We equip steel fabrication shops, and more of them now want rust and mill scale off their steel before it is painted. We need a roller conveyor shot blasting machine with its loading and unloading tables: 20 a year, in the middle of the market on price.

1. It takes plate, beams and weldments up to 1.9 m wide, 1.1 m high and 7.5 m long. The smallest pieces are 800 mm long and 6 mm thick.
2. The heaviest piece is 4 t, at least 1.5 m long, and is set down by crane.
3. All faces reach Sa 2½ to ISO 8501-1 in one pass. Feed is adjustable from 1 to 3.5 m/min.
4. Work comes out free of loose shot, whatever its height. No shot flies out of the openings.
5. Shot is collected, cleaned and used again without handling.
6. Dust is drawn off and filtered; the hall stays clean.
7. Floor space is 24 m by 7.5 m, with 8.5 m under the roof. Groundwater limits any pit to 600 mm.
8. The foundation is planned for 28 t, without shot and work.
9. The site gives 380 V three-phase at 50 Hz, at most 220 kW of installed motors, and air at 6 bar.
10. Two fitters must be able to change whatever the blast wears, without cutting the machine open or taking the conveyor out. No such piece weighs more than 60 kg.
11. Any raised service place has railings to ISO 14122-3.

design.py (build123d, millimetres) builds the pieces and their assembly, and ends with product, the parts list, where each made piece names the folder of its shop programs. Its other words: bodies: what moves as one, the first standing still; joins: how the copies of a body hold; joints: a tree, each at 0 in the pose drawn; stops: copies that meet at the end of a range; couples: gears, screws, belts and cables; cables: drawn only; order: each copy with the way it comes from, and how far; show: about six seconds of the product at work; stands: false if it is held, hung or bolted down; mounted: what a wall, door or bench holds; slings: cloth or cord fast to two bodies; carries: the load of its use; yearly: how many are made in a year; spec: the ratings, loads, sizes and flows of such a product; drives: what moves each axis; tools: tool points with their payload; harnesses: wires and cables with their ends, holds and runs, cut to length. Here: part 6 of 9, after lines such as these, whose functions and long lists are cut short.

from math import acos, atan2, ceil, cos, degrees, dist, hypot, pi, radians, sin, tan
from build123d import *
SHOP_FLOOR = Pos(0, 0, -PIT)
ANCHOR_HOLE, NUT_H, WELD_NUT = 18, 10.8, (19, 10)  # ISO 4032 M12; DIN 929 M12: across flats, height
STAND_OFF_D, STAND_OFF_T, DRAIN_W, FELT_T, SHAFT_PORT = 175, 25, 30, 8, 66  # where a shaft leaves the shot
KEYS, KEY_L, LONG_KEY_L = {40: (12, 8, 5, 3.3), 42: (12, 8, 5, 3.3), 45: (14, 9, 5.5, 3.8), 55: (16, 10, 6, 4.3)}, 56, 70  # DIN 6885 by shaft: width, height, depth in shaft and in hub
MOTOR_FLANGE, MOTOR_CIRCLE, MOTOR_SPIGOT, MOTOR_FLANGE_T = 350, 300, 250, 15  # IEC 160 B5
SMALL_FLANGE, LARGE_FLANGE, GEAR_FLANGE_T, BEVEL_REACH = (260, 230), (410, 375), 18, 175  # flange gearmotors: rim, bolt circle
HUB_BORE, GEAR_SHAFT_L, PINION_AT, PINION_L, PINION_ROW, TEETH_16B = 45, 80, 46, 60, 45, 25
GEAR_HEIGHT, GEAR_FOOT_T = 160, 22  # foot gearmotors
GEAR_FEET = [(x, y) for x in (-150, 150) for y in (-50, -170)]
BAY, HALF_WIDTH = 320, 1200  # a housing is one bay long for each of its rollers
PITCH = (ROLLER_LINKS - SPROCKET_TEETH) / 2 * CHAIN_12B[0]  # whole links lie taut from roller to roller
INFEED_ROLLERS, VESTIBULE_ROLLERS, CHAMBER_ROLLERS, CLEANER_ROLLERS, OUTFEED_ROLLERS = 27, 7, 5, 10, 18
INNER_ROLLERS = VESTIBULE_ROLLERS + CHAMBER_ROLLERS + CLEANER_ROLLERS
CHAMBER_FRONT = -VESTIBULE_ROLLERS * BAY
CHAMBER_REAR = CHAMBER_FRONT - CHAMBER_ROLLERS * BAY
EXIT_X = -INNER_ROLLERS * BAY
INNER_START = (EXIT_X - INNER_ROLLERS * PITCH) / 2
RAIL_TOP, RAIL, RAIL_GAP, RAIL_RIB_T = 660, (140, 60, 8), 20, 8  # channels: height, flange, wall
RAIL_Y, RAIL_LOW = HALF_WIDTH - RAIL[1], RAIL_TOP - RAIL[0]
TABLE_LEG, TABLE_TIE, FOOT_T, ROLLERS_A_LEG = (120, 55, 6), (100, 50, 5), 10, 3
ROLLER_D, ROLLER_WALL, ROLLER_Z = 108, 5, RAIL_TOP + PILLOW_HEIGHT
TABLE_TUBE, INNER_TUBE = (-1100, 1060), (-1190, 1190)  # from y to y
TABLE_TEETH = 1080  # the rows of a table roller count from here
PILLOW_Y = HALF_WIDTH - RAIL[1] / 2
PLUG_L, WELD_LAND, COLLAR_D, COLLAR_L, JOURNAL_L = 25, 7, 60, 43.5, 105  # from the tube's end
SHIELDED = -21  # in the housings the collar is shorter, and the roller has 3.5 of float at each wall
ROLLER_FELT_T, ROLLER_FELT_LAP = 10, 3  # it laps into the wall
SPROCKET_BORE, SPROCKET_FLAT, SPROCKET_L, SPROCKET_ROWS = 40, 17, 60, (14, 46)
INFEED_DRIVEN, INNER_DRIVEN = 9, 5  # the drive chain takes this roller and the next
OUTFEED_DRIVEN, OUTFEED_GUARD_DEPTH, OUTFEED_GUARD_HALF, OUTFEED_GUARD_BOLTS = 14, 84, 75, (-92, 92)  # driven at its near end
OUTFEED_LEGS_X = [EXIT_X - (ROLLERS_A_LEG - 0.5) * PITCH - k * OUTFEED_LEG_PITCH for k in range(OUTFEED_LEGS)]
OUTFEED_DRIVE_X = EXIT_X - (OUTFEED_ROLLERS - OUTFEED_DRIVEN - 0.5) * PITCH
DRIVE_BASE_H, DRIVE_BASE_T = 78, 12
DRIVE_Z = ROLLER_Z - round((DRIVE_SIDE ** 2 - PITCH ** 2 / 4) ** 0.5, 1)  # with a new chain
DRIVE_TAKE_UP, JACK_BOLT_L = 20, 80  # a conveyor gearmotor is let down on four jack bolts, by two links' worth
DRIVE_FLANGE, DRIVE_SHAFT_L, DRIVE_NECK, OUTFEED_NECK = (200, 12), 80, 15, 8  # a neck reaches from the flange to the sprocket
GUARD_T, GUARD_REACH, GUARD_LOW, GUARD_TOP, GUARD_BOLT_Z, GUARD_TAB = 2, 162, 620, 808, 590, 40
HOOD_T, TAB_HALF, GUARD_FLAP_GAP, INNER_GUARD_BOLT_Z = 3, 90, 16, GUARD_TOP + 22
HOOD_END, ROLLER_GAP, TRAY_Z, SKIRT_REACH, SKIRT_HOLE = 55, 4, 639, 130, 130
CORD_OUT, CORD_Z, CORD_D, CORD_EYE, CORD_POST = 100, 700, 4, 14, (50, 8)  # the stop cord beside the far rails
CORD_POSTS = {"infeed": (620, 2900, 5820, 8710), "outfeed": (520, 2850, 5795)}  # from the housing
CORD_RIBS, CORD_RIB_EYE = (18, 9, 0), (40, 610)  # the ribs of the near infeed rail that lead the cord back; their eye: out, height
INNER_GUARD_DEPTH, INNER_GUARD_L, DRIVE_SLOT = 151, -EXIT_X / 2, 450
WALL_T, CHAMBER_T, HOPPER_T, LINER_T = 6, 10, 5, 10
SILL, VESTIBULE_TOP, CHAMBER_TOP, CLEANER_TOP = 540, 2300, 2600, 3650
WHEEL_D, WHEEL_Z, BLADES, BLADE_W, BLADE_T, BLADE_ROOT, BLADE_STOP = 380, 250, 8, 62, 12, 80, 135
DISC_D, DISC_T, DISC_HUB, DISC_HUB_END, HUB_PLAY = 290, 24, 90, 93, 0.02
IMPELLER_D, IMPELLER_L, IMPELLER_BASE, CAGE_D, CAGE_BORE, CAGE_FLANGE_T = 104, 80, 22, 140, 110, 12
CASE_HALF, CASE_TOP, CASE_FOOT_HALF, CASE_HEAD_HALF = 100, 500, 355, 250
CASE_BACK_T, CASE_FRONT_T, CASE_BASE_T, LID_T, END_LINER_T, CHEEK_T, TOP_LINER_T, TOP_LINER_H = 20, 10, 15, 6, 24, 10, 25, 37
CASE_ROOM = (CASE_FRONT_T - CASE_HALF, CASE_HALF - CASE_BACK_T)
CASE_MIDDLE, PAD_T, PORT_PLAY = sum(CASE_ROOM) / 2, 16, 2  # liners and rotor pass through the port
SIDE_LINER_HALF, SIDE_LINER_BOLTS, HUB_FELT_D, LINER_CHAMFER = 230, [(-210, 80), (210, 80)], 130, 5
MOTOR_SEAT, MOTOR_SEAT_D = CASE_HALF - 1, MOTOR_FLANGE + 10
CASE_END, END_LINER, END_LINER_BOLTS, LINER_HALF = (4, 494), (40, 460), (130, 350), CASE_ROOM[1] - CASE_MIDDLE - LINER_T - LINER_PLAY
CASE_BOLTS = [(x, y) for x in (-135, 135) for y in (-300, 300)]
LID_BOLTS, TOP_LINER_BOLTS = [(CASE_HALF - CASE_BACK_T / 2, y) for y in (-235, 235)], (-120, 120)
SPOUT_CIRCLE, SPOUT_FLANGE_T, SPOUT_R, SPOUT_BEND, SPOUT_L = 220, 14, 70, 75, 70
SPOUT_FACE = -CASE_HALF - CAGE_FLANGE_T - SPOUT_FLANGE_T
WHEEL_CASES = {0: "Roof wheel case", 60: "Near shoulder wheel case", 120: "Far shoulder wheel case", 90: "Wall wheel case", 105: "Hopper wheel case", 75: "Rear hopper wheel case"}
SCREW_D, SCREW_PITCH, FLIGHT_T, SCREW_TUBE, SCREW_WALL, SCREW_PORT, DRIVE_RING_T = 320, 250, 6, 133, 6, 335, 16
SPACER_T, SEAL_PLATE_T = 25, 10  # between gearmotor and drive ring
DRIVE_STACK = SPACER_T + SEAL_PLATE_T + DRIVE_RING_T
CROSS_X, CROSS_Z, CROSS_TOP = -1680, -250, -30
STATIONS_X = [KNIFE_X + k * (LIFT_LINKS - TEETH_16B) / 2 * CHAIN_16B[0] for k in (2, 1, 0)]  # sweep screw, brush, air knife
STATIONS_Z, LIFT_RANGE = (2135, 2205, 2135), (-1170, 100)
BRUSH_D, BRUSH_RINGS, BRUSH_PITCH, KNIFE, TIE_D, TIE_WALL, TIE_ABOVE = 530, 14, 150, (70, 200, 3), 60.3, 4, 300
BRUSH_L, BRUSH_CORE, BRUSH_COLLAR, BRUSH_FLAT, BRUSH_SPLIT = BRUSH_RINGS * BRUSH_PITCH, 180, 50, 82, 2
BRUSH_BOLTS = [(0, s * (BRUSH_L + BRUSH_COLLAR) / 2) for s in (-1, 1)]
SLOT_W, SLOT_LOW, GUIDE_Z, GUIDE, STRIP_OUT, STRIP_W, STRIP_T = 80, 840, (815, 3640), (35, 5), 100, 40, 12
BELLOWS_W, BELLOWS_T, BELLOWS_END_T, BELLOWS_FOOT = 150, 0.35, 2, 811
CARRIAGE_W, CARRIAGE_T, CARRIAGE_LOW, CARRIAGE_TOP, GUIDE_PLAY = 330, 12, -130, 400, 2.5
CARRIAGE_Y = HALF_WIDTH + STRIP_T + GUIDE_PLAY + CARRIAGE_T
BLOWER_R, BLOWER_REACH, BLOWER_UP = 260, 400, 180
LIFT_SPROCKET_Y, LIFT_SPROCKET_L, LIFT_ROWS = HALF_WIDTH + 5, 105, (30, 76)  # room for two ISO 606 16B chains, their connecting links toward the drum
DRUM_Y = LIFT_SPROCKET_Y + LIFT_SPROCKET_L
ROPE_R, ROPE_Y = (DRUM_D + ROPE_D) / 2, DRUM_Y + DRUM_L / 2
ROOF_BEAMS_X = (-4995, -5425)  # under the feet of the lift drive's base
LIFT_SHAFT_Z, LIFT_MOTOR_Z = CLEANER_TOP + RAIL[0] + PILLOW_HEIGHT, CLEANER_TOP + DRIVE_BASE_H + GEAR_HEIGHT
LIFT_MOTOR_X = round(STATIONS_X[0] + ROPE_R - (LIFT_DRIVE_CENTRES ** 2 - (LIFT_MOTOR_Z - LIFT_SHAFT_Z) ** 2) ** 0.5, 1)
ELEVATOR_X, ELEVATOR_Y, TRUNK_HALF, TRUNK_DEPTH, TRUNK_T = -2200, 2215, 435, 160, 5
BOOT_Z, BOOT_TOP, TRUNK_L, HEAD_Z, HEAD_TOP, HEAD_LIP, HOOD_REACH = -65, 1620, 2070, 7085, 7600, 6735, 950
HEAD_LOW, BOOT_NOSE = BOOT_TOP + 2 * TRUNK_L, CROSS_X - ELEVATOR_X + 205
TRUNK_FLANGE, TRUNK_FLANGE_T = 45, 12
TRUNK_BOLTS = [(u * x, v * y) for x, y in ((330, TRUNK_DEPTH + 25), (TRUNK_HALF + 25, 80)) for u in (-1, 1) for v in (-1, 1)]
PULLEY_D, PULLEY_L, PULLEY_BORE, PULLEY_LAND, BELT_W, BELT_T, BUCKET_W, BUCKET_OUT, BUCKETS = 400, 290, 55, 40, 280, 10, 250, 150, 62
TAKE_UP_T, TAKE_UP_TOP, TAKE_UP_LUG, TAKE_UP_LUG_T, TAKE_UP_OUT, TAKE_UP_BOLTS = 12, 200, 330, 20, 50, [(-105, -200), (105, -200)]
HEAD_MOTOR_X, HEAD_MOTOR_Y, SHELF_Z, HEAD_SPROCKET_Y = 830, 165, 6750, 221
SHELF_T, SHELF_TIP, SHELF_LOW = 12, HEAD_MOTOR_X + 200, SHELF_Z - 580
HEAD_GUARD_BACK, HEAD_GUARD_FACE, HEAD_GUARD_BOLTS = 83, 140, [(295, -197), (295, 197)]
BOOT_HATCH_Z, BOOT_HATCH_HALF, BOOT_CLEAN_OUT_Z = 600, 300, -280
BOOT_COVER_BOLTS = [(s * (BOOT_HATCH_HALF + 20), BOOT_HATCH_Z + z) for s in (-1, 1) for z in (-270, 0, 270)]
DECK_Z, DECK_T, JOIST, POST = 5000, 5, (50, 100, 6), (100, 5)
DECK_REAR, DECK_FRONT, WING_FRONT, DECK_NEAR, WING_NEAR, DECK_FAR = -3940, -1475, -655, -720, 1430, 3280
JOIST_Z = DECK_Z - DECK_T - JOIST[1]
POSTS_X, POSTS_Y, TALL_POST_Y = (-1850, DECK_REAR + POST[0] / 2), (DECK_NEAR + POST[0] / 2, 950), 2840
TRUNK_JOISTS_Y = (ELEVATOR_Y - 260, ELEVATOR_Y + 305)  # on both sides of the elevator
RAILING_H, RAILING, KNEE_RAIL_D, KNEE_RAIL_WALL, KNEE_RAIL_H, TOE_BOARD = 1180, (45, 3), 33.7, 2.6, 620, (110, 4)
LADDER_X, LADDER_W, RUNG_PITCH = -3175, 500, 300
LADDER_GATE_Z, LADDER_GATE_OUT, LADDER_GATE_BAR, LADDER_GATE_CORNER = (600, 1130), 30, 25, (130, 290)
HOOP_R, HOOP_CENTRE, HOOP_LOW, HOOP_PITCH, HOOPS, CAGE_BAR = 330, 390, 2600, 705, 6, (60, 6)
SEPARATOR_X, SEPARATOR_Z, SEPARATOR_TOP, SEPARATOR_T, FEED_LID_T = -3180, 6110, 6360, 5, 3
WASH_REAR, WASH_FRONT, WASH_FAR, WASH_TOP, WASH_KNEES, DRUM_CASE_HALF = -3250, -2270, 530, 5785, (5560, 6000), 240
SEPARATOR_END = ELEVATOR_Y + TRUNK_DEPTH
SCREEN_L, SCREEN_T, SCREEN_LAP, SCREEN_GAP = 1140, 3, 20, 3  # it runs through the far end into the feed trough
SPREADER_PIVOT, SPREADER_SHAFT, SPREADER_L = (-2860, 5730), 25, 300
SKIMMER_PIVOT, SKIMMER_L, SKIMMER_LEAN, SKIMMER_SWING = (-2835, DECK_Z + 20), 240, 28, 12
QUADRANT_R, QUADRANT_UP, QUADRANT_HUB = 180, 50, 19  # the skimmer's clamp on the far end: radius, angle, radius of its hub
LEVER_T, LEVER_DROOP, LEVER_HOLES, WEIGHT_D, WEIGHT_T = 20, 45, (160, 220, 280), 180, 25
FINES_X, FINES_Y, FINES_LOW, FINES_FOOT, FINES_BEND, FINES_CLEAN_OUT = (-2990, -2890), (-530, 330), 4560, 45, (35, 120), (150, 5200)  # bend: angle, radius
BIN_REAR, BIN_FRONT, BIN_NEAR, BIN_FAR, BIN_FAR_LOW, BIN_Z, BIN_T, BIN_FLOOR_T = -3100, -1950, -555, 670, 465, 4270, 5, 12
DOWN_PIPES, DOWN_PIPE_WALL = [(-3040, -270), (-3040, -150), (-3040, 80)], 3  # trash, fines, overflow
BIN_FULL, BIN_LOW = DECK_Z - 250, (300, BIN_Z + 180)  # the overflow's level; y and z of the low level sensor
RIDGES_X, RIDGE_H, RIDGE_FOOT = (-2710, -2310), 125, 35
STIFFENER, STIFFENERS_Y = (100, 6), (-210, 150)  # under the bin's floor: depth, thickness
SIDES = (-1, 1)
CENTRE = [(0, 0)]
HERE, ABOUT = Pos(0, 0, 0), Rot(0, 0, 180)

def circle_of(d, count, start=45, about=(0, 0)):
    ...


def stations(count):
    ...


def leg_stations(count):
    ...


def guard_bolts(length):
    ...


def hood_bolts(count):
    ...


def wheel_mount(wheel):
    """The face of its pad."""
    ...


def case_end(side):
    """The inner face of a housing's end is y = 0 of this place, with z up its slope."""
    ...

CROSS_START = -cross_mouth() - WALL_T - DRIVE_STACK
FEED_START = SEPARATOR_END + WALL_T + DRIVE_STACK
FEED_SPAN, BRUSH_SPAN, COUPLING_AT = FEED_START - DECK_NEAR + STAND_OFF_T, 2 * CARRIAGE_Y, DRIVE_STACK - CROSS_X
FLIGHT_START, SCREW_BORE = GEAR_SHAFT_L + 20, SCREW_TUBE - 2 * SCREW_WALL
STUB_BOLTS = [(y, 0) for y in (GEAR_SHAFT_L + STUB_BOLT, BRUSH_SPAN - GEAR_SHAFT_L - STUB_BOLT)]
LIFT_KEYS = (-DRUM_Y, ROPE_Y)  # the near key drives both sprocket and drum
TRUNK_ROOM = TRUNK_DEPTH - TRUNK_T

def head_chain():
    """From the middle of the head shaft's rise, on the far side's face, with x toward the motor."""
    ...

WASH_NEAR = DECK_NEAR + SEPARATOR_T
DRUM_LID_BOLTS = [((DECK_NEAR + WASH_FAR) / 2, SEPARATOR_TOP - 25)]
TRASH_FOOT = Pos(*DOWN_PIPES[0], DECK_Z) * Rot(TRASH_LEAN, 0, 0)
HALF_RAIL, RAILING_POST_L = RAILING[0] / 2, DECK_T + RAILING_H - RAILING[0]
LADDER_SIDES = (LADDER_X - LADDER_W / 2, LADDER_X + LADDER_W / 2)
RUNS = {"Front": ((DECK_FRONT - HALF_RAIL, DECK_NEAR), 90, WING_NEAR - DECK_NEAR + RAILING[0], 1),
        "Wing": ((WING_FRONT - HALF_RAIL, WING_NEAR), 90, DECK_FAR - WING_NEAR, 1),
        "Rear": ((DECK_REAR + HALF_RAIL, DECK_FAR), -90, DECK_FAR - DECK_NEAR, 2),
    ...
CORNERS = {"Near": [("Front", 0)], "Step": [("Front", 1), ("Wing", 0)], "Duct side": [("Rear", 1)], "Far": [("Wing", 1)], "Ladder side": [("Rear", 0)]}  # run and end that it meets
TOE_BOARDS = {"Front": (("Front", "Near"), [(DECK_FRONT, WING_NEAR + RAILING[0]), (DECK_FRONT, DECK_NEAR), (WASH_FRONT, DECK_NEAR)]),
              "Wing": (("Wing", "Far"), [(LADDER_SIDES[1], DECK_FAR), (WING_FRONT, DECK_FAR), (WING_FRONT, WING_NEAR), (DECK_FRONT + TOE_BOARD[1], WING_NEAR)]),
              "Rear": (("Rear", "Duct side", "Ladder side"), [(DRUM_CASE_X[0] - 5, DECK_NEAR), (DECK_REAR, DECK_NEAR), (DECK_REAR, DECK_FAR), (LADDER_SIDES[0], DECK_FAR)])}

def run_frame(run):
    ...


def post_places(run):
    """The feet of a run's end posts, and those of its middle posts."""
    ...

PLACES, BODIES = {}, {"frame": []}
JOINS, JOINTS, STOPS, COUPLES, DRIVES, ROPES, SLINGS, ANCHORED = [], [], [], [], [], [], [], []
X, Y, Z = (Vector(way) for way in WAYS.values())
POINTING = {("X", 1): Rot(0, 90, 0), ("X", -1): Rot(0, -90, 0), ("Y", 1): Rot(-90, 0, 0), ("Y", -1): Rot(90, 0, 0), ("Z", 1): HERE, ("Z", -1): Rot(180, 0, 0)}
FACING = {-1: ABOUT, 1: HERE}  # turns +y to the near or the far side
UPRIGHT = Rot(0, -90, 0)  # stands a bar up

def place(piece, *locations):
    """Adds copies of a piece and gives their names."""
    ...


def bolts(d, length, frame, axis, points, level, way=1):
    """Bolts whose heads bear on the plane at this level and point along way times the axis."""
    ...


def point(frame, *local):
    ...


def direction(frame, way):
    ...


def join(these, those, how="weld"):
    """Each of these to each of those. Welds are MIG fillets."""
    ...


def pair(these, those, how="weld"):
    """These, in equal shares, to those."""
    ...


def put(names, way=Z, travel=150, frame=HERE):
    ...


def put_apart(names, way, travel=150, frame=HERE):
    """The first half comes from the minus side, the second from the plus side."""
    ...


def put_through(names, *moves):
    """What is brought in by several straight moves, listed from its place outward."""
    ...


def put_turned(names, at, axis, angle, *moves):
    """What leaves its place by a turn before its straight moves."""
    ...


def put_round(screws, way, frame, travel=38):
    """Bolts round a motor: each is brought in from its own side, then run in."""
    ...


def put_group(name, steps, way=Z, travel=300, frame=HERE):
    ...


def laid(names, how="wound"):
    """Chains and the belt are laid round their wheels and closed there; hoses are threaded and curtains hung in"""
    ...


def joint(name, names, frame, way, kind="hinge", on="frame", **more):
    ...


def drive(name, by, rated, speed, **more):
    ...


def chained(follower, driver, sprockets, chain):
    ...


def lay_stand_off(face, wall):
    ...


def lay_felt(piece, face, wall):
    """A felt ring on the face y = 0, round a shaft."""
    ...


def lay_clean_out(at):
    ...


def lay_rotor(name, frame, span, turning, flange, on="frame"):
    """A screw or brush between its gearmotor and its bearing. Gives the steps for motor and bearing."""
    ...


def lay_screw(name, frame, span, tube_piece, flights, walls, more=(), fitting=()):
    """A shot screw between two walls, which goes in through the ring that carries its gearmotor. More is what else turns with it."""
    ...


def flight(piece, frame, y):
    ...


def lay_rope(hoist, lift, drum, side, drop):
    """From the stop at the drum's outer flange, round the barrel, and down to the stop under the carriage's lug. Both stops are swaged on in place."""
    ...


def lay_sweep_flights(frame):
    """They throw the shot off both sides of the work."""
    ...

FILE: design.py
def lay_brush_halves(upper):
    """They go round the welded tube, and are changed with the tube in its bearings."""
    lower = upper * POINTING["Z", -1]
    halves = place("Brush half", lower, upper)
    screws = [name for at in (lower, upper) for name in bolts(12, 160, at, "Z", BRUSH_BOLTS[:1], BRUSH_FLAT)]
    return halves + screws, put_apart(halves, Z, 300) + put_apart(screws, Z, 170)


def lay_cleaning_rotor(tool, middle, lift):
    """Built aside, it comes in askew through the exit, is swung across, and takes its stubs from outside."""
    frame = middle * Pos(0, -CARRIAGE_Y, 0)
    ends = [middle * FACING[s] * Pos(0, CARRIAGE_Y - GEAR_SHAFT_L, 0) for s in SIDES]
    tube, hubs = place(f"{tool.capitalize()} tube", frame), place("Rotor hub", *ends)
    carried, fitting = lay_sweep_flights(frame) if tool == "sweep" else lay_brush_halves(middle)
    stubs = place("Drive stub", frame) + place("Idle stub", ends[1])
    pins = bolts(12, 160, frame, "X", STUB_BOLTS, SCREW_TUBE / 2)
    nuts = place("Nut M12", *(frame * Pos(-SCREW_TUBE / 2, *p) * POINTING["X", -1] for p in STUB_BOLTS))
    join(hubs + carried * (tool == "sweep"), tube)
    steps = [{"group": tool, "steps": put(tube) + fitting + put_apart(hubs, Y)}]
    steps += put_turned([f"@{tool}"], tuple(middle.position), Z, 30, Z * -800, X * -3200) + put_apart(stubs, Y, 200)
    for s, pin, nut in zip(SIDES, pins, nuts):
        way_in = (Z * -800, Y * -s * 200, X * -3200)
        steps += put_through([pin], X * 170, *way_in) + put_through([nut], X * -40, *way_in)
    return steps + lay_rotor(tool, frame, BRUSH_SPAN, tube + hubs + stubs + carried + pins + nuts, SMALL_FLANGE, lift)


def lay_lift():
    steps, closing, hoists = [], [], []
    for x, z, tool in zip(STATIONS_X, STATIONS_Z, ("sweep", "brush", "knife")):
        lift, faces = f"{tool} lift", [Pos(x, s * CARRIAGE_Y, z) * FACING[s] for s in SIDES]
        kinds = ("Knife carriage", "Blower carriage", "Knife shutter") if tool == "knife" else ("Motor carriage", "Bearing carriage", "Rotor shutter")
        plates = place(kinds[0], faces[0]) + place(kinds[1], faces[1])
        tie = place("Air knife", Pos(x, 0, z)) if tool == "knife" else place("Carriage tie", Pos(x, 0, z + TIE_ABOVE))
        shutters = place(kinds[2], *(Pos(x, s * (HALF_WIDTH + GUIDE_PLAY), z) * FACING[s] for s in SIDES))
        join(tie, plates + shutters)
        joint(lift, plates + tie + shutters, Pos(x, 0, z), Z, "slide", range=list(LIFT_RANGE))  # between the two limit sensors
        if tool == "knife":
            fan = faces[1] * Pos(0, BLOWER_REACH, BLOWER_UP)
            unit = place("Blower", fan) + place("Blower wheel", fan)
            screws = bolts(12, 30, faces[1], "Y", circle_of(SMALL_FLANGE[1], 4), GEAR_FLANGE_T)
            BODIES[lift] += unit[:1] + screws
            joint("blower", unit[1:], fan, X, on=lift)
            drive("blower", unit, 18, 6 * 2900)
            closing += put(unit, Y) + put_round(screws, Y, faces[1])
        else:
            closing += lay_cleaning_rotor(tool, Pos(x, 0, z), lift)
        edge = Pos(CARRIAGE_W / 2 + GUIDE_PLAY, 0, 0)
        guides = place("Lift guide", *(Pos(x, s * HALF_WIDTH, sum(GUIDE_Z) / 2) * FACING[s] * Rot(0, turn, 0) * edge for s in SIDES for turn in (0, 180)))
        pair(guides, ["Cleaner wall-1", "Cleaner wall-2"])
        covers = place(f"{tool.capitalize()} bellows", *(Pos(x, s * HALF_WIDTH, BELLOWS_FOOT) * FACING[s] for s in SIDES))
        pair(covers, ["Cleaner wall-1", "Cleaner wall-2"], "glue")
        pair(covers, plates, "glue")
        SLINGS.extend([cover, "frame", lift] for cover in covers)
        steps += put(tie, Y, 2600) + put_apart(covers, Y) + put_apart(shutters, Y) + put_apart(plates, Y) + put_apart(guides, Y)

        top = Pos(x + ROPE_R, 0, LIFT_SHAFT_Z)
        shaft, sprocket = place("Lift shaft", top), place("Lift sprocket", top * ABOUT * Pos(0, LIFT_SPROCKET_Y, 0))
        drums = place("Rope drum", *(top * FACING[s] * Pos(0, DRUM_Y, 0) for s in SIDES))
        keys = place("Key", *(top * Pos(0, y, HUB_BORE / 2) for y in LIFT_KEYS))
        bearings = place("Pillow block", *(top * Pos(0, s * PILLOW_Y, 0) for s in SIDES))
        join(sprocket + drums + keys, shaft, "press")
        joint(f"{tool} hoist", shaft + sprocket + drums + keys, top, Y)
        COUPLES.append({"follows": lift, "drive": f"{tool} hoist", "ratio": radians(ROPE_R), "cable": True})
        for s in SIDES:
            lay_rope(f"{tool} hoist", lift, top * Pos(0, s * ROPE_Y, 0), s, z + CARRIAGE_TOP - LIFT_SHAFT_Z)
        build = put(shaft) + put_apart(bearings, Y, 300) + put(keys, Z, 30) + put(sprocket, -Y, 200) + put_apart(drums, Y)
        hoists += put_group(f"{tool} hoist", build)

    middle = Pos((EXIT_X + CHAMBER_REAR) / 2, 0, CLEANER_TOP + RAIL[0])
    roof, beams = place("Cleaner roof", HERE), place("Lift beam", *(middle * Pos(0, y, 0) for y in (RAIL[1] - HALF_WIDTH, HALF_WIDTH)))
    bars = place("Lift nut bar", *PLACES["Lift beam"])
    pair(bars, beams)
    cross = place("Lift cross beam", Pos(DECK_REAR - 30, 0, CLEANER_TOP + RAIL[0]))
    base = Pos(LIFT_MOTOR_X, PINION_AT + PINION_ROW - LIFT_SPROCKET_Y - LIFT_ROWS[0], CLEANER_TOP) * ABOUT
    axis = base * Pos(0, 0, LIFT_MOTOR_Z - CLEANER_TOP)
    stand, unit, pinion = place("Drive base", base), place("Lift gear motor", axis) + place("Lift gear shaft", axis), place("Single sprocket", axis * Pos(0, PINION_AT, 0))
    rows = [Pos(x + ROPE_R, -LIFT_SPROCKET_Y - row, LIFT_SHAFT_Z) for x, row in zip(STATIONS_X[:1] + STATIONS_X, LIFT_ROWS + LIFT_ROWS[:1])]
    chains = place("Lift drive chain", rows[0]) + place("Lift chain", *rows[1:])
    rafters = place("Roof beam", *(Pos(x, 0, CLEANER_TOP - WALL_T) for x in ROOF_BEAMS_X))
    join(roof + rafters, ["Cleaner wall-1", "Cleaner wall-2"])
    join(beams + cross + stand + rafters + ["Exit plate-1", "Cleaner front-1"], roof)
    join(pinion, unit[1:], "press")
    turns = [int(degrees(travel / ROPE_R)) for travel in LIFT_RANGE]
    joint("lift drive", unit[1:] + pinion, axis, -Y, range=turns)
    drive("lift drive", unit, 2000, 22, brake=True)  # 50 mm/s
    wheels, names = pinion + [f"Lift sprocket-{k}" for k in (1, 2, 3)], ["lift drive", "sweep hoist", "brush hoist", "knife hoist"]
    for k, chain in enumerate(chains):
        chained(names[k + 1], names[k], [wheels[k + 1], wheels[k]], chain)
    steps += put(rafters) + put(roof)
    for side, beam, bar in zip(("near", "far"), beams, bars):
        steps += put_group(f"{side} lift beam", put([beam]) + put([bar], -Y))
    steps += put(cross + stand) + closing + hoists + put_group("lift drive", put(unit) + put(pinion, -Y))
    return steps + put(bolts(12, 50, base, "Z", GEAR_FEET, DRIVE_BASE_H + GEAR_FOOT_T), Z, 50) + laid(chains)


def in_blast(at):
    return CHAMBER_REAR < at.position.X < CHAMBER_FRONT


def lay_rollers(section, start, count, driven=None):
    """Rollers with the chains between them. Gives their places, the steps that weld them, their sprockets and their chains."""
    inner, frames = section == "inner", [Pos(start + x, 0, ROLLER_Z) for x in stations(count)]
    near_end, far_end = INNER_TUBE if inner else TABLE_TUBE
    teeth = far_end + JOURNAL_L + SHIELDED if inner else TABLE_TEETH
    tubes, near, far, sprockets, chains = [], [], [], [], []
    for k, at in enumerate(frames):
        tubes += place("Wear roller tube" if in_blast(at) else "Inner roller tube" if inner else "Roller tube", at)
        near += place("Drive journal" if (section, k) == ("outfeed", OUTFEED_DRIVEN) else "Inner idle journal" if inner else "Idle journal", at * Pos(0, near_end, 0) * ABOUT)
        far += place("Inner drive journal" if inner else "Sprocket journal", at * Pos(0, far_end, 0))
        pressed = place("Roller sprocket", at * Pos(0, teeth, 0)) if inner else []
        join(pressed, far[k:], "press")
        sprockets += pressed or far[k:]
        joint(f"{section} {k + 1}", [tubes[k], near[k], far[k], *pressed], at, Y)
    for k, at in enumerate(frames[:-1]):
        chains += place("Drive chain" if k == driven else "Roller chain", at * Pos(0, teeth + SPROCKET_ROWS[k % 2], 0))
        if k != driven:
            a, b = (k, k + 1) if k < (driven or OUTFEED_DRIVEN) else (k + 1, k)
            chained(f"{section} {a + 1}", f"{section} {b + 1}", [sprockets[a], sprockets[b]], chains[k])
    pair(near, tubes)
    pair(far, tubes)
    return frames, put(tubes) + put_apart(near + far, Y), sprockets, chains


def lay_conveyor_drive(section, base, rollers, chain, neck=DRIVE_NECK):
    """A gearmotor on four jack bolts over its base, and the rollers (number: sprocket) that its chain takes."""
    axis, name, sole = base * Pos(0, 0, DRIVE_Z), f"{section} drive", DRIVE_Z - GEAR_HEIGHT
    stand, unit = place("Drive base", base), place("Conveyor gear motor", axis) + place("Conveyor gear shaft", axis)
    _, height, depth, _ = KEYS[SPROCKET_BORE]
    sprocket = place("Drive sprocket", axis * Pos(0, neck, 0))
    grub = place("Set screw", axis * Pos(0, neck + SPROCKET_L / 2, SPROCKET_BORE / 2 + height - depth))
    locks, nuts = (place("Nut M12", *(base * Pos(*p, z) for p in GEAR_FEET)) for z in (DRIVE_BASE_H, sole - NUT_H))
    ANCHORED.extend(stand)
    joint(name, unit[1:] + sprocket + grub, Pos(axis.position), Y)
    drive(name, unit, 480, 71)  # 11.8 rpm: 4 m/min
    for k, wheel in rollers.items():
        chained(f"{section} {k + 1}", name, [wheel, *sprocket], chain)
    build = put(stand) + put(locks) + put(nuts) + put(unit) + put(bolts(12, JACK_BOLT_L, base, "Z", GEAR_FEET, sole + GEAR_FOOT_T), Z, JACK_BOLT_L + 5)
    return put_group(name, build + put(sprocket, Y, 100, base) + put(grub, Z, 50), -Y, 200, base)


def lay_table(section, start, count, legs_x, driven, *way_in):
    """A roller table. Gives its steps, its sprockets, its chains and the steps that fit its guards."""
    near = Pos(start, -RAIL_Y, RAIL_TOP)
    rails = place(f"{section.capitalize()} rail", near, Pos(start + count * PITCH, RAIL_Y, RAIL_TOP) * ABOUT)
    ribs = [name for k, x in enumerate(stations(count)) if section == "infeed" for name in place("Cord rib" if k in CORD_RIBS else "Rail rib", near * Pos(x, 0, 0))]
    stands = [Pos(x, s * RAIL_Y, 0) * FACING[-s] for s in SIDES for x in legs_x]
    feet, legs = place("Table foot", *stands), place("Table leg", *(at * Pos(TABLE_LEG[0] / 2, 0, 0) * Rot(90, 90, 0) for at in stands))
    ties = place("Table tie", *(Pos(x + TABLE_TIE[1] / 2, 0, RAIL_TOP - 25) for x in (legs_x[::-2] if section == "infeed" else legs_x[1::2])))
    frames, build, sprockets, chains = lay_rollers(section, start, count, driven)
    bearings = place("Pillow block", *(at * Pos(0, s * PILLOW_Y, 0) for s in SIDES for at in frames))
    edge, length = Pos(start, HALF_WIDTH, 0), count * PITCH
    guards, trays = ([name for half in ("rear", "front") for name in place(f"{section.capitalize()} {half} chain {kind}", edge)] for kind in ("guard", "tray"))
    caps = place("Guard end", *(edge * Pos(x, 0, 0) for x in (HOOD_END - HOOD_T / 2, length - HOOD_END + HOOD_T / 2)))
    screws = bolts(8, 12, edge, "Z", [(x, -GUARD_TAB / 2) for x, _ in hood_bolts(count)], RAIL_LOW - HOOD_T, -1)
    bars = place(f"{section.capitalize()} nut bar", *PLACES[f"{section.capitalize()} rail"])
    pair(bars, rails)
    join(trays + caps, rails[1:])
    ANCHORED.extend(feet)
    pair(feet, legs)
    pair(legs, rails)
    join(ties, rails)
    join(ribs, rails[:1])
    brace = [] if ribs else place("Outfeed drive plate", Pos(OUTFEED_DRIVE_X, -RAIL_Y, 0))
    join(brace, legs[:2])
    welding = put(ties) + put_apart(rails, Y) + put_apart(bars, Y) + put(trays + caps) + put(legs, -Z) + put(feet, -Z)
    steps = [{"group": f"{section} table", "steps": welding + (put(ribs, -Y) if ribs else put(brace, Y))}, *put_through([f"@{section} table"], *way_in)]
    steps += put_group(f"{section} rollers", build + put_apart(bearings, Y))
    return steps, sprockets, chains, put_through(guards, Y * (GUARD_TAB + 3), Z * 110, Y * 30, Z * 400) + put(screws, -Z, 30)


def lay_inner_conveyor():
    """Gives the steps for its rollers and those for its drive."""
    frames, build, sprockets, chains = lay_rollers("inner", INNER_START, INNER_ROLLERS, INNER_DRIVEN)
    bearings = [name for s in SIDES for at in frames for name in place("Chamber bearing" if in_blast(at) else "Flange bearing", at * FACING[s] * Pos(0, HALF_WIDTH + STAND_OFF_T, 0))]
    drive_x, covers = INNER_START + (INNER_DRIVEN + 1) * PITCH, [Pos(x, HALF_WIDTH, 0) for x in (EXIT_X, -INNER_GUARD_L)]
    guards, skirt = place("Inner drive guard", covers[0]) + place("Inner chain guard", covers[1]), place("Inner drive skirt", Pos(drive_x, HALF_WIDTH, 0))
    screws = [name for at in covers for name in bolts(8, 12, at, "Y", guard_bolts(INNER_GUARD_L), GUARD_T)]
    shield = place("Inner drive shield", Pos(drive_x, HALF_WIDTH, 0))
    join(skirt, ["Cleaner wall-2", *shield])
    seats = sorted((at.position.Y, k, at) for k, at in enumerate(PLACES["Stand off"], 1) if abs(at.position.Z - ROLLER_Z) < 1)
    felts = place("Roller felt", *(at * Pos(0, -ROLLER_FELT_LAP, 0) for *_, at in seats))
    pair(felts, [f"Stand off-{k}" for _, k, _ in seats], "glue")
    steps = put_group("inner rollers", build, -Y, 2700) + put_apart(felts, Y) + put_apart(bearings, Y) + put(sprockets + shield, Y) + laid(chains)
    steps += put(skirt, Y, 200) + put(guards, Y, 200) + put(screws, Y, 30)
    outside = Pos(drive_x, INNER_TUBE[1] + JOURNAL_L + SHIELDED + SPROCKET_L + DRIVE_NECK, 0) * ABOUT
    return steps, lay_conveyor_drive("inner", outside, {k: sprockets[k] for k in (INNER_DRIVEN, INNER_DRIVEN + 1)}, chains[INNER_DRIVEN])


def lay_tables():
    table, sprockets, chains, guards = lay_table("infeed", 0, INFEED_ROLLERS, leg_stations(INFEED_ROLLERS), INFEED_DRIVEN, Z * 60, X * 100, Z * 800)
    drive_x = (INFEED_DRIVEN + 1) * PITCH
    under, skirt = Pos(drive_x, TABLE_TEETH - DRIVE_NECK, 0), place("Infeed drive skirt", Pos(drive_x, HALF_WIDTH, 0))
    shield = place("Infeed drive shield", Pos(drive_x, HALF_WIDTH, 0))
    join(skirt, ["Infeed rail-2", *shield])
    steps = table + put(skirt, -Z, 140) + put(shield, -Y) + lay_conveyor_drive("infeed", under, {k: sprockets[k] for k in (INFEED_DRIVEN, INFEED_DRIVEN + 1)}, chains[INFEED_DRIVEN])
    steps += laid(chains) + guards

    start = EXIT_X - OUTFEED_ROLLERS * PITCH
    table, sprockets, chains, guards = lay_table("outfeed", start, OUTFEED_ROLLERS, OUTFEED_LEGS_X, None, X * -800)
    under = Pos(OUTFEED_DRIVE_X, -HALF_WIDTH, 0) * ABOUT
    sprocket, chain = place("Roller sprocket", under * Pos(0, 5, ROLLER_Z)), place("Outfeed drive chain", under * Pos(0, 5 + SPROCKET_ROWS[0], ROLLER_Z))
    roller = BODIES[f"outfeed {OUTFEED_DRIVEN + 1}"]
    join(sprocket, roller[1:2], "press")
    roller += sprocket
    shield = place("Outfeed drive shield", under)
    join(shield, ["Outfeed rail-1"])
    steps += table + put(shield, -Y) + put(sprocket, -Y)
    steps += lay_conveyor_drive("outfeed", under * Pos(0, 5 - OUTFEED_NECK, 0), {OUTFEED_DRIVEN: sprocket[0]}, chain[0], OUTFEED_NECK) + laid(chains + chain)
    steps += guards + put(place("Outfeed drive guard", under), -Y)
    return steps + put(bolts(8, 12, under, "Y", [(x, GUARD_BOLT_Z) for x in OUTFEED_GUARD_BOLTS], RAIL[2] - RAIL[1] + GUARD_T), -Y, 30)

def lay_stop_cord(section, start, way):
    """From its switch beside the housing along the far rail and across the table's end; at the infeed, back along the near rail to the entrance."""
    xs, out = [start + way * x for x in CORD_POSTS[section]], HALF_WIDTH + CORD_OUT
    far, near = place("Cord post", *(Pos(x, HALF_WIDTH, 0) for x in xs)), place("Cord post", Pos(xs[-1], -HALF_WIDTH, 0) * ABOUT)
    switch = place("Cord switch", Pos(xs[0] - way * CORD_POST[1] / 2, out, CORD_Z - 10) * Rot(0, 0, 90 * way) * Rot(0, 180, 0))
    join(far, [f"{section.capitalize()} rail-2"])
    join(near, [f"{section.capitalize()} rail-1"])
    join(switch, far[:1])
    end = xs[-1] + way * 20
    run = [(xs[0] + way * 30, out, X * way), *((x, out, X * way) for x in xs[1:]), (end, out - 20, -Y), (end, 20 - out, -Y), (xs[-1], -out, X * -way)]
    run = [(x, y, CORD_Z, along) for x, y, along in run]
    run += [(stations(INFEED_ROLLERS)[k], -HALF_WIDTH - CORD_RIB_EYE[0], CORD_RIB_EYE[1], -X) for k in CORD_RIBS if section == "infeed"]
    ROPES.append({"d": CORD_D, "finish": "#c0281e plastic", "through": [["frame", point(SHOP_FLOOR, *p), list(along)] for *p, along in run]})
    return put(far, Y) + put(near, -Y) + put(switch, X * -way, 50)


def lay_wheel(number, wheel):
    """Liners and rotor go in at the lid; under the hopper, where the lid faces the pit, they go in at the port, from the chamber."""
    mouth = -Z if wheel[0] == "hopper" else Z
    seat, name = wheel_mount(wheel), f"wheel {number}"
    hub, lid = seat * Pos(0, 0, WHEEL_Z), seat * Pos(0, 0, CASE_TOP)
    base, cheeks = place("Wheel base", seat), place(WHEEL_CASES[wheel[4] % 180], seat) + place("Wheel back plate", seat)
    join(cheeks, base)
    join(cheeks[:1], cheeks[1:])
    steps = put(base, Z, 50, seat) + put_apart(cheeks, X, 200, seat)
    back = place("Back liner", seat * Pos(CASE_ROOM[1] - LINER_T, 0, 0))
    steps += put(back, mouth, 520, seat) + put(bolts(10, 30, seat, "X", SIDE_LINER_BOLTS, CASE_HALF), X, 40, seat)
    steps += lay_felt("Hub felt", hub * Pos(CASE_ROOM[1], 0, 0) * Rot(0, 0, -90), *back)
    for s in SIDES:
        lean = seat * case_end(s) * Pos(CASE_MIDDLE, 0, 0)
        liner = place("End liner", lean * FACING[-s])
        steps += put(liner, Z, 520, lean) if mouth == Z else put_through(liner, direction(seat, Y * -s * 20), direction(seat, mouth * 520))
        steps += put(bolts(10, 20, lean, "Y", [(0, z) for z in END_LINER_BOLTS], s * CASE_FRONT_T, s), Y * s, 40, lean)

    flange, turn = hub * Pos(MOTOR_SEAT, 0, 0) * Rot(0, 0, 90), hub * Rot(wheel[4], 0, 0)
    turned_motor = (wheel[0], wheel[1] * wheel[3]) in (("hopper", 1), ("shoulder", -1))  # these stand turned on their flange, so that the cable leaves away from the wall
    unit = place("Wheel motor", flange * Rot(0, 90 * turned_motor, 0)) + place("Wheel motor shaft", flange)
    disc, plate, impeller = (place(piece, hub) for piece in ("Wheel disc", "Centring plate", "Impeller"))
    slots = [hub * Rot(360 * k / BLADES, 0, 0) for k in range(BLADES)]
    blades, screw = place("Blade", *slots), bolts(16, 40, hub, "X", CENTRE, -IMPELLER_BASE, -1)
    inward = BLADE_ROOT - BLADE_STOP - 5
    rotor = put(disc) + [{"put": [blade], "path": [direction(at, Z * inward), direction(at, X * -100)]} for blade, at in zip(blades, slots)]
    joint(name, unit[1:] + disc + blades + plate + impeller + screw, hub, X)
    drive(name, unit, 48, 6 * 2940)
    lowered = [direction(hub, X * (CASE_ROOM[1] - LINER_T - DISC_HUB_END - 2)), direction(hub, mouth * CASE_TOP)]
    steps += [{"group": f"rotor {number}", "steps": rotor + put(plate, -X, 100, hub)}, {"put": [f"@rotor {number}"], "path": lowered}] + put(unit, X, 150, hub)
    steps += put(place("Front liner", seat * Pos(CASE_ROOM[0], 0, 0)), mouth, 520, seat) + put(bolts(10, 20, seat, "X", SIDE_LINER_BOLTS, -CASE_HALF, -1), -X, 40, seat)
    steps += put_round(bolts(16, 30, hub, "X", circle_of(MOTOR_CIRCLE, 4), MOTOR_SEAT + MOTOR_FLANGE_T), X, hub)
    for inner in (impeller, screw, place("Control cage", hub), place("Feed spout", turn)):
        steps += put(inner, -X, 160, hub)
    steps += put(bolts(10, 35, turn, "X", circle_of(SPOUT_CIRCLE, 2, 0), SPOUT_FACE, -1), -X, 50, hub)
    crown = lid * Pos(CASE_MIDDLE, 0, 0)
    cover = put(place("Wheel lid", lid)) + put(place("Top liner", crown), -Z, 80, lid) + put(bolts(10, 16, crown, "Z", [(0, y) for y in TOP_LINER_BOLTS], LID_T), Z, 40, lid)
    steps += put_group(f"lid {number}", cover, Z, 80, lid) + put(bolts(12, 25, lid, "Z", LID_BOLTS, LID_T), Z, 40, lid)
    way = -Z if wheel[0] == "hopper" else Vector(direction(seat, Z))
    return put_group(name, steps, way, 900) + put(bolts(16, 30, seat, "Z", CASE_BOLTS, CASE_BASE_T), Z, 45, seat)


def lay_boot():
    """The cross trough and the elevator's boot."""
    at, run = Pos(ELEVATOR_X, ELEVATOR_Y, 0), Pos(CROSS_X, 0, CROSS_Z)
    channel_u, lid = place("Cross trough", run), place("Cross trough lid", Pos(CROSS_X, 0, CROSS_TOP))
    end = place("Cross trough end", run * Pos(0, CROSS_START + DRIVE_STACK, 0))
    sides = place("Near boot side", at * Pos(0, -TRUNK_DEPTH, 0)) + place("Far boot side", at * Pos(0, TRUNK_ROOM, 0))
    floor, walls = place("Boot floor", at), place("Boot front", at * Pos(TRUNK_HALF - TRUNK_T, 0, 0))
    flange = place("Tapped trunk flange", at * Pos(0, 0, BOOT_TOP - TRUNK_FLANGE_T))
    join(channel_u, ["Vestibule hopper-1", *lid, *end, sides[0]])
    join(floor + walls + flange, sides)
    steps = put_group("cross trough", put(channel_u) + put(lid) + put(end, -Y), -Z, 250)
    build = put(floor) + put(walls) + put_apart(sides, Y) + put(flange) + lay_stand_off(Pos(CROSS_X, ELEVATOR_Y + TRUNK_DEPTH, CROSS_Z), sides[1])
    build += [step for s, side in zip(SIDES, sides) for step in lay_stand_off(at * FACING[s] * Pos(0, TRUNK_DEPTH, BOOT_Z), side)]
    steps += put_group("boot", build, Y) + lay_clean_out(at * Pos(-TRUNK_HALF, 0, BOOT_CLEAN_OUT_Z))
    return steps + put(place("Boot cover", at * Pos(0, -TRUNK_DEPTH, 0)), -Y) + put(bolts(8, 12, at, "Y", BOOT_COVER_BOLTS, -TRUNK_DEPTH - TRUNK_T, -1), -Y, 30)


def lay_elevator():
    at = Pos(ELEVATOR_X, ELEVATOR_Y, 0)

    def pulley(name, piece, z, face):
        hub = at * Pos(0, 0, z)
        cage, shaft, key = place("Cage pulley", hub), place(piece, hub), place("Pulley key", hub * Pos(0, 0, PULLEY_BORE / 2))
        join(cage + key, shaft, "press")
        joint(name, shaft + cage + key, hub, Y)
        bearings = place("Flange bearing", *(hub * FACING[s] * Pos(0, face, 0) for s in SIDES))
        return put(cage, Z, 2100) + put_group(name, put(shaft) + put(key, Z, 30), Y, 600), put_apart(bearings, Y)

    steps, bearings = pulley("boot pulley", "Boot shaft", BOOT_Z, TRUNK_DEPTH + STAND_OFF_T)
    for s, side in zip(SIDES, ("Near boot side-1", "Far boot side-1")):
        steps += lay_felt("Boot felt", at * FACING[s] * Pos(0, TRUNK_DEPTH, BOOT_Z), side)
    steps += bearings
    for k in range(2):
        low = at * Pos(0, 0, BOOT_TOP + k * TRUNK_L)
        halves = place("Trunk half", low * ABOUT, low)
        flanges = place("Trunk flange", low) + place("Tapped trunk flange", low * Pos(0, 0, TRUNK_L - TRUNK_FLANGE_T))
        join(halves[:1], halves[1:])
        join(flanges, halves)
        steps += put_group(f"trunk {k + 1}", put_apart(halves, Y) + put_apart(flanges, Z), Z, 3500) + put(bolts(12, 25, low, "Z", TRUNK_BOLTS, TRUNK_FLANGE_T), Z, 40)

    stay = place("Trunk stay", at * Pos(0, 0, DECK_Z))
    join(stay, ["Deck plate-1", halves[0]])
    steps += put(stay, -Y, 500)

    low, top = at * Pos(0, 0, HEAD_LOW), at * Pos(0, 0, HEAD_TOP)
    sides = place("Head side", at * Pos(0, -TRUNK_DEPTH, 0), at * Pos(0, TRUNK_ROOM, 0))
    walls = place("Head hood", at) + place("Head back", at) + place("Head front", at * Pos(TRUNK_HALF - TRUNK_T, 0, 0))
    flanges = place("Trunk flange", low) + place("Tapped trunk flange", top * Pos(0, 0, -TRUNK_FLANGE_T))
    faces = [at * FACING[s] * Pos(0, TRUNK_DEPTH, HEAD_Z) for s in SIDES]
    lugs, shelf = place("Take up lug", *(face * Pos(0, 0, TAKE_UP_LUG) for face in faces)), place("Motor shelf", at) + place("Shelf gusset", at)
    join(walls + flanges, sides)
    pair(lugs, sides)
    join(shelf, walls[-1:])
    join(shelf[:1], shelf[1:])
    nuts = place("Weld nut M12", *(face * Pos(x, -TRUNK_T, z) * POINTING["Y", -1] for face in faces for x, z in TAKE_UP_BOLTS))
    pair(nuts, sides)
    build = put(sides[:1]) + put(nuts[:2], Y) + put(walls, Y) + put_group("far head side", put(sides[1:]) + put(nuts[2:], -Y), Y)
    steps += put_group("head", build + put_apart(flanges, Z) + put_apart(lugs, Y) + put(shelf[:1], X) + put(shelf[1:], Y), X)
    steps += put(bolts(12, 25, low, "Z", TRUNK_BOLTS, TRUNK_FLANGE_T), Z, 40)
    rotor, bearings = pulley("head pulley", "Head shaft", HEAD_Z, TRUNK_DEPTH + TAKE_UP_T)
    steps += rotor + put_apart(place("Take up plate", *faces), Y)
    steps += put_apart([name for face in faces for name in bolts(12, 30, face, "Y", TAKE_UP_BOLTS, TAKE_UP_T)], Y, 40) + bearings
    steps += put([name for face in faces for name in bolts(12, 160, face, "Z", [(0, TAKE_UP_OUT)], TAKE_UP_LUG)], Z, 165)

    axis, stub = at * Pos(HEAD_MOTOR_X, HEAD_MOTOR_Y, SHELF_Z + GEAR_HEIGHT), at * Pos(0, HEAD_SPROCKET_Y, HEAD_Z)
    unit = place("Elevator gear motor", axis) + place("Elevator gear shaft", axis)
    sprockets = place("Single sprocket", stub, axis * Pos(0, HEAD_SPROCKET_Y - HEAD_MOTOR_Y, 0))
    key = place("Key", stub * Pos(0, PINION_L / 2, HUB_BORE / 2))
    chain, belt = place("Elevator chain", stub * Pos(0, PINION_ROW, 0)), place("Bucket belt", at * Pos(0, 0, (HEAD_Z + BOOT_Z) / 2))
    pair(sprockets + key, ["Head shaft-1", unit[1], "Head shaft-1"], "press")
    BODIES["head pulley"] += sprockets[:1] + key
    joint("elevator", unit[1:] + sprockets[1:], axis, Y)
    drive("elevator", unit, 1040, 6 * 62, brake=True)  # 1.3 m/s; the brake is a backstop
    chained("head pulley", "elevator", sprockets, chain[0])
    chained("boot pulley", "head pulley", ["Cage pulley-1", "Cage pulley-2"], belt[0])
    steps += put(unit) + put(bolts(12, 50, axis, "Z", GEAR_FEET, GEAR_FOOT_T - GEAR_HEIGHT), Z, 60) + put(key, Z, 30)
    steps += put(place("Nut M12", *(axis * Pos(x, y, -GEAR_HEIGHT - SHELF_T - NUT_H) for x, y in GEAR_FEET)), -Z, 30)
    steps += put(place("Elevator guard back", at * head_chain()), Y) + put(sprockets, Y) + laid(chain + belt)
    steps += put(place("Elevator guard", at * head_chain()), Y) + put(bolts(8, 12, at * head_chain(), "Y", HEAD_GUARD_BOLTS, 2 * GUARD_T), Y, 30)
    return steps + put(place("Head lid", top)) + put(bolts(12, 25, top, "Z", TRUNK_BOLTS, TRUNK_T), Z, 40)


def lay_platform(gates):
    level, along_y = JOIST_Z + JOIST[1] / 2, Rot(0, 0, 90)
    edge, far_posts = JOIST[0] / 2, [Pos(x, TALL_POST_Y, 0) for x in (WING_FRONT - POST[0] / 2, POSTS_X[1])]
    front = place("Front post", *(Pos(POSTS_X[0], y, VESTIBULE_TOP) * UPRIGHT for y in POSTS_Y))
    rear = place("Rear post", *(Pos(POSTS_X[1], y, CLEANER_TOP) * UPRIGHT for y in POSTS_Y))
    foot, tall = place("Post foot", *far_posts), place("Tall post", *(at * Pos(0, 0, FOOT_T) * UPRIGHT for at in far_posts))
    long = place("Long joist", *(Pos(x, DECK_NEAR, level) * along_y for x in (DECK_REAR + edge, DECK_FRONT - edge)))
    cross = place("Cross joist", *(Pos(DECK_REAR + JOIST[0], y, level) for y in (DECK_NEAR + edge, POSTS_Y[1], WING_NEAR + edge, DECK_FAR - edge, *TRUNK_JOISTS_Y)))
    short = place("Short joist", *(Pos(DECK_FRONT, y, level) for y in (WING_NEAR + edge, DECK_FAR - edge)))
    wing = place("Wing joist", Pos(WING_FRONT - edge, WING_NEAR, level) * along_y)
    deck, wing_deck = place("Deck plate", Pos(0, 0, DECK_Z)), place("Wing plate", Pos(0, 0, DECK_Z))
    ANCHORED.extend(foot)
    join(front, ["Vestibule roof-1"])
    join(rear, ["Cleaner roof-1", long[0]])
    pair(front, cross[:2])
    pair(tall, foot)
    pair(tall, wing + long[:1])
    join(cross + deck, long)
    join(cross, deck)
    join(wing, wing_deck)
    join(short, long[1:] + wing + wing_deck)

    floor, ends = place("Bin floor", HERE), place("Rear bin end", Pos(BIN_REAR, 0, 0)) + place("Bin end", Pos(BIN_FRONT - BIN_T, 0, 0))
    sides = place("Bin side", HERE) + place("Bin slope", HERE)
    pipes = place("Down pipe", Pos(*DOWN_PIPES[0], 0)) + place("Fines pipe", HERE) + place("Overflow pipe", Pos(*DOWN_PIPES[2], 0))
    funnel, cheeks = place("Fines funnel", HERE), place("Fines cheek", Pos(FINES_X[0] - SCREEN_T, 0, 0), Pos(FINES_X[1], 0, 0))
    join(funnel, cheeks + pipes[1:2])
    join(cheeks, deck)
    join(floor + sides + deck + cross[:2], ends)
    ridges = place("Bin ridge", *(Pos(x, 0, BIN_Z + BIN_FLOOR_T) for x in RIDGES_X))
    probe = place("Level sensor", Pos(BIN_REAR, *BIN_LOW) * POINTING["X", -1])
    stiffeners = place("Bin stiffener", *(Pos(0, y, BIN_Z) for y in STIFFENERS_Y))
    join(pipes + ridges + stiffeners, floor)
    join(floor + ridges + deck, sides)
    frame = put(cross) + put_apart(long, X) + put(short, X) + put(wing, X) + put(deck) + put(wing_deck)
    inside = put(floor) + put(ridges) + put(stiffeners, -Z) + put(pipes, Z, 1000) + put_group("fines funnel", put(funnel) + put_apart(cheeks, X))
    frame += put_group("bin", inside + put(sides) + put_apart(ends, X) + put(probe, -X, 50) + gates, -Z)
    return put(front + rear + foot) + put(tall) + put_group("platform", frame, Z, 1200)


def lay_railings():
    steps, rails, uprights = [], {}, {}
    joists = {"Front": "Long joist-2", "Wing": "Wing joist-1", "Rear": "Long joist-1", "Near": "Cross joist-1", "Duct side": "Cross joist-1"}
    for run, (_, _, length, _) in RUNS.items():
        at, (ends, between) = run_frame(run), post_places(run)
        posts, threaded = place("Railing post", *ends), place("Middle railing post", *between)
        kind, lie = ("Duct side", at * Pos(length, 0, 0) * ABOUT) if run == "Ladder side" else (run, at)  # these two runs are alike
        knee, top = place(f"{kind} knee rail", lie * Pos(0, 0, KNEE_RAIL_H)), place(f"{kind} handrail", lie * Pos(0, 0, RAILING_H - HALF_RAIL))
        join(posts + threaded, [joists.get(run, "Cross joist-4")])
        rails[run], uprights[run] = (posts, top), posts + threaded
        corners = [(rails[other][0][end], *rails[other][1]) for other, end in CORNERS.get(run, ())]
        join(knee, posts + [post for post, _ in corners])
        join(top, posts + threaded + [rail for _, rail in corners])
        build = put(knee) + [step for post in threaded[::-1] for step in put([post], -X, length, at)]
        steps += (put(posts) if posts else []) + put_group(f"{run.lower()} railing", build, -Y, 150, at) + put(top)
    for name, (runs, _) in TOE_BOARDS.items():
        board = place(f"{name} toe board", Pos(0, 0, DECK_Z))
        join(board, [post for run in runs for post in uprights[run]])
        steps += put(board, -X, 650) if name == "Rear" else put(board, X)
    join(["Wing toe board-1"], ["Front toe board-1"])

    at = Pos(LADDER_X, DECK_FAR + TOE_BOARD[1], 0)
    ladder, hoops = place("Ladder", at), place("Cage hoop", *(at * Pos(0, 0, HOOP_LOW + k * HOOP_PITCH) for k in range(HOOPS)))
    ANCHORED.extend(ladder)
    join(ladder, ["Wing toe board-1", "Rear toe board-1", *hoops])
    pin = Pos(LADDER_SIDES[0] - HALF_RAIL, DECK_FAR - RAILING[0] - LADDER_GATE_OUT, DECK_Z)
    gate = place("Ladder gate hinge", pin) + place("Ladder gate", pin)
    join(gate[:1], rails["Ladder side"][0])
    joint("ladder gate", gate[1:], pin * Pos(0, 0, sum(LADDER_GATE_Z) / 2), -Z, range=[0, 90], holds_by="hand")
    STOPS.append({"joint": "ladder gate", "at": 0, "between": [gate[1], *rails["Far"][0]]})
    steps += put(gate, -Y) + put(ladder, Y) + put(hoops, Y)
    for turn in (10, 90, 170):
        on_hoops = at * Pos(0, HOOP_CENTRE, HOOP_LOW) * Rot(0, 0, turn) * Pos(HOOP_R + CAGE_BAR[1], 0, 0)
        strap = place("Cage strap", on_hoops)
        join(strap, hoops)
        steps += put(strap, X, 100, on_hoops)
    return steps


def lay_separator():
    axis, pivot = Pos(SEPARATOR_X, 0, SEPARATOR_Z), Pos(SPREADER_PIVOT[0], 0, SPREADER_PIVOT[1])
    ends = place("Separator near end", Pos(0, DECK_NEAR, 0)) + place("Separator far end", Pos(0, WASH_FAR, 0))
    walls = place("Separator back", HERE) + place("Separator front", HERE)
    inner, foot = place("Shed plate", HERE), Pos(SKIMMER_PIVOT[0], 0, SKIMMER_PIVOT[1])
    dial = foot * Pos(0, WASH_FAR + SEPARATOR_T, 0) * Rot(0, -QUADRANT_UP, 0)
    spindle = place("Spreader shaft", foot * Pos(0, WASH_NEAR + WASH_FAR, 0) * ABOUT)  # a second one, turned end for end
    skimmer, quadrant = place("Skimmer plate", foot * Rot(0, -SKIMMER_LEAN, 0)), place("Skimmer quadrant", dial)
    clamp = bolts(8, 12, dial, "Y", [(QUADRANT_R, 0)], SEPARATOR_T)
    join(skimmer + quadrant, spindle)
    joint("skimmer", spindle + skimmer + quadrant, foot, Y, range=[-SKIMMER_SWING, SKIMMER_SWING], holds_by=clamp + quadrant)
    STOPS.extend({"joint": "skimmer", "at": s * SKIMMER_SWING, "between": quadrant + clamp} for s in SIDES)
    window = place("Window frame", Pos(WASH_FRONT, 0, 0)) + place("Window grille", Pos(WASH_FRONT, 0, 0))
    feed, end = place("Feed trough", axis), place("Feed trough end", axis * Pos(0, SEPARATOR_END, 0))
    top = Pos(SEPARATOR_X, 0, SEPARATOR_TOP)
    lid = place("Feed trough lid", top)
    arm = pivot * Pos(0, DECK_NEAR - 35, 0) * Rot(0, LEVER_DROOP, 0)
    shaft, flap, lever = place("Spreader shaft", pivot), place("Spreader flap", pivot), place("Spreader lever", arm)
    weight = place("Spreader weight", arm * Pos(LEVER_HOLES[1], 0, 0)) + bolts(12, 50, arm, "Y", [(LEVER_HOLES[1], 0)], -WEIGHT_T, -1)
    trash = place("Trash pipe", TRASH_FOOT) + place("Trash pocket", HERE)
    join(walls + inner + ["Deck plate-1"], ends)
    join(walls, ["Deck plate-1"])
    join(trash, inner[:1])
    join(window, walls[1:])
    join(feed, ends[1:] + end + lid)
    join(flap + lever, shaft)
    joint("spreader", shaft + flap + lever + weight, pivot, -Y, range=[0, 15], holds_by="load")
    STOPS.append({"joint": "spreader", "at": 0, "between": flap + inner[:1]})
    build = put(shaft + spindle) + put(flap, -Z) + put(skimmer) + put(ends[1:], Y) + put(quadrant, Y) + put(clamp, Y, 30)
    build += put(walls + inner, -Y) + put(trash, -Y, 600) + put(ends[:1], -Y) + put(lever, -Y)
    build += put(weight[:1], -Y) + put(weight[1:], -Y) + lay_stand_off(axis * Pos(0, DECK_NEAR, 0) * ABOUT, ends[0])
    steps = put_group("separator", build + put(window, X) + put(feed, Y) + put(lid) + put(end, Y))
    prop = place("Trough prop", Pos(SEPARATOR_X, SEPARATOR_END + WALL_T + POST[0] / 2, DECK_Z) * UPRIGHT)
    join(prop, [*end, "Deck plate-1"])
    steps += put(prop, Y) + lay_clean_out(Pos(WASH_REAR, *FINES_CLEAN_OUT))
    frame = axis * Pos(0, FEED_START, 0) * ABOUT
    drum, flights = place("Screen drum", frame * Pos(0, FEED_START - WASH_FAR - SCREEN_LAP, 0)), flight("Feed flight", frame, FLIGHT_START + SPACER_T + SEAL_PLATE_T)
    join(drum, flights)
    steps += lay_screw("separator screw", frame, FEED_SPAN, "Feed screw tube", flights, end + ends[:1], drum, put(drum, Y, SCREEN_L + 300, frame))
    screws = [name for s in SIDES for name in bolts(8, 12, HERE, "X", DRUM_LID_BOLTS, SEPARATOR_X + s * (DRUM_CASE_HALF + GUARD_T), s)]
    return steps + put(place("Drum lid", top)) + put_apart(screws, X, 30)
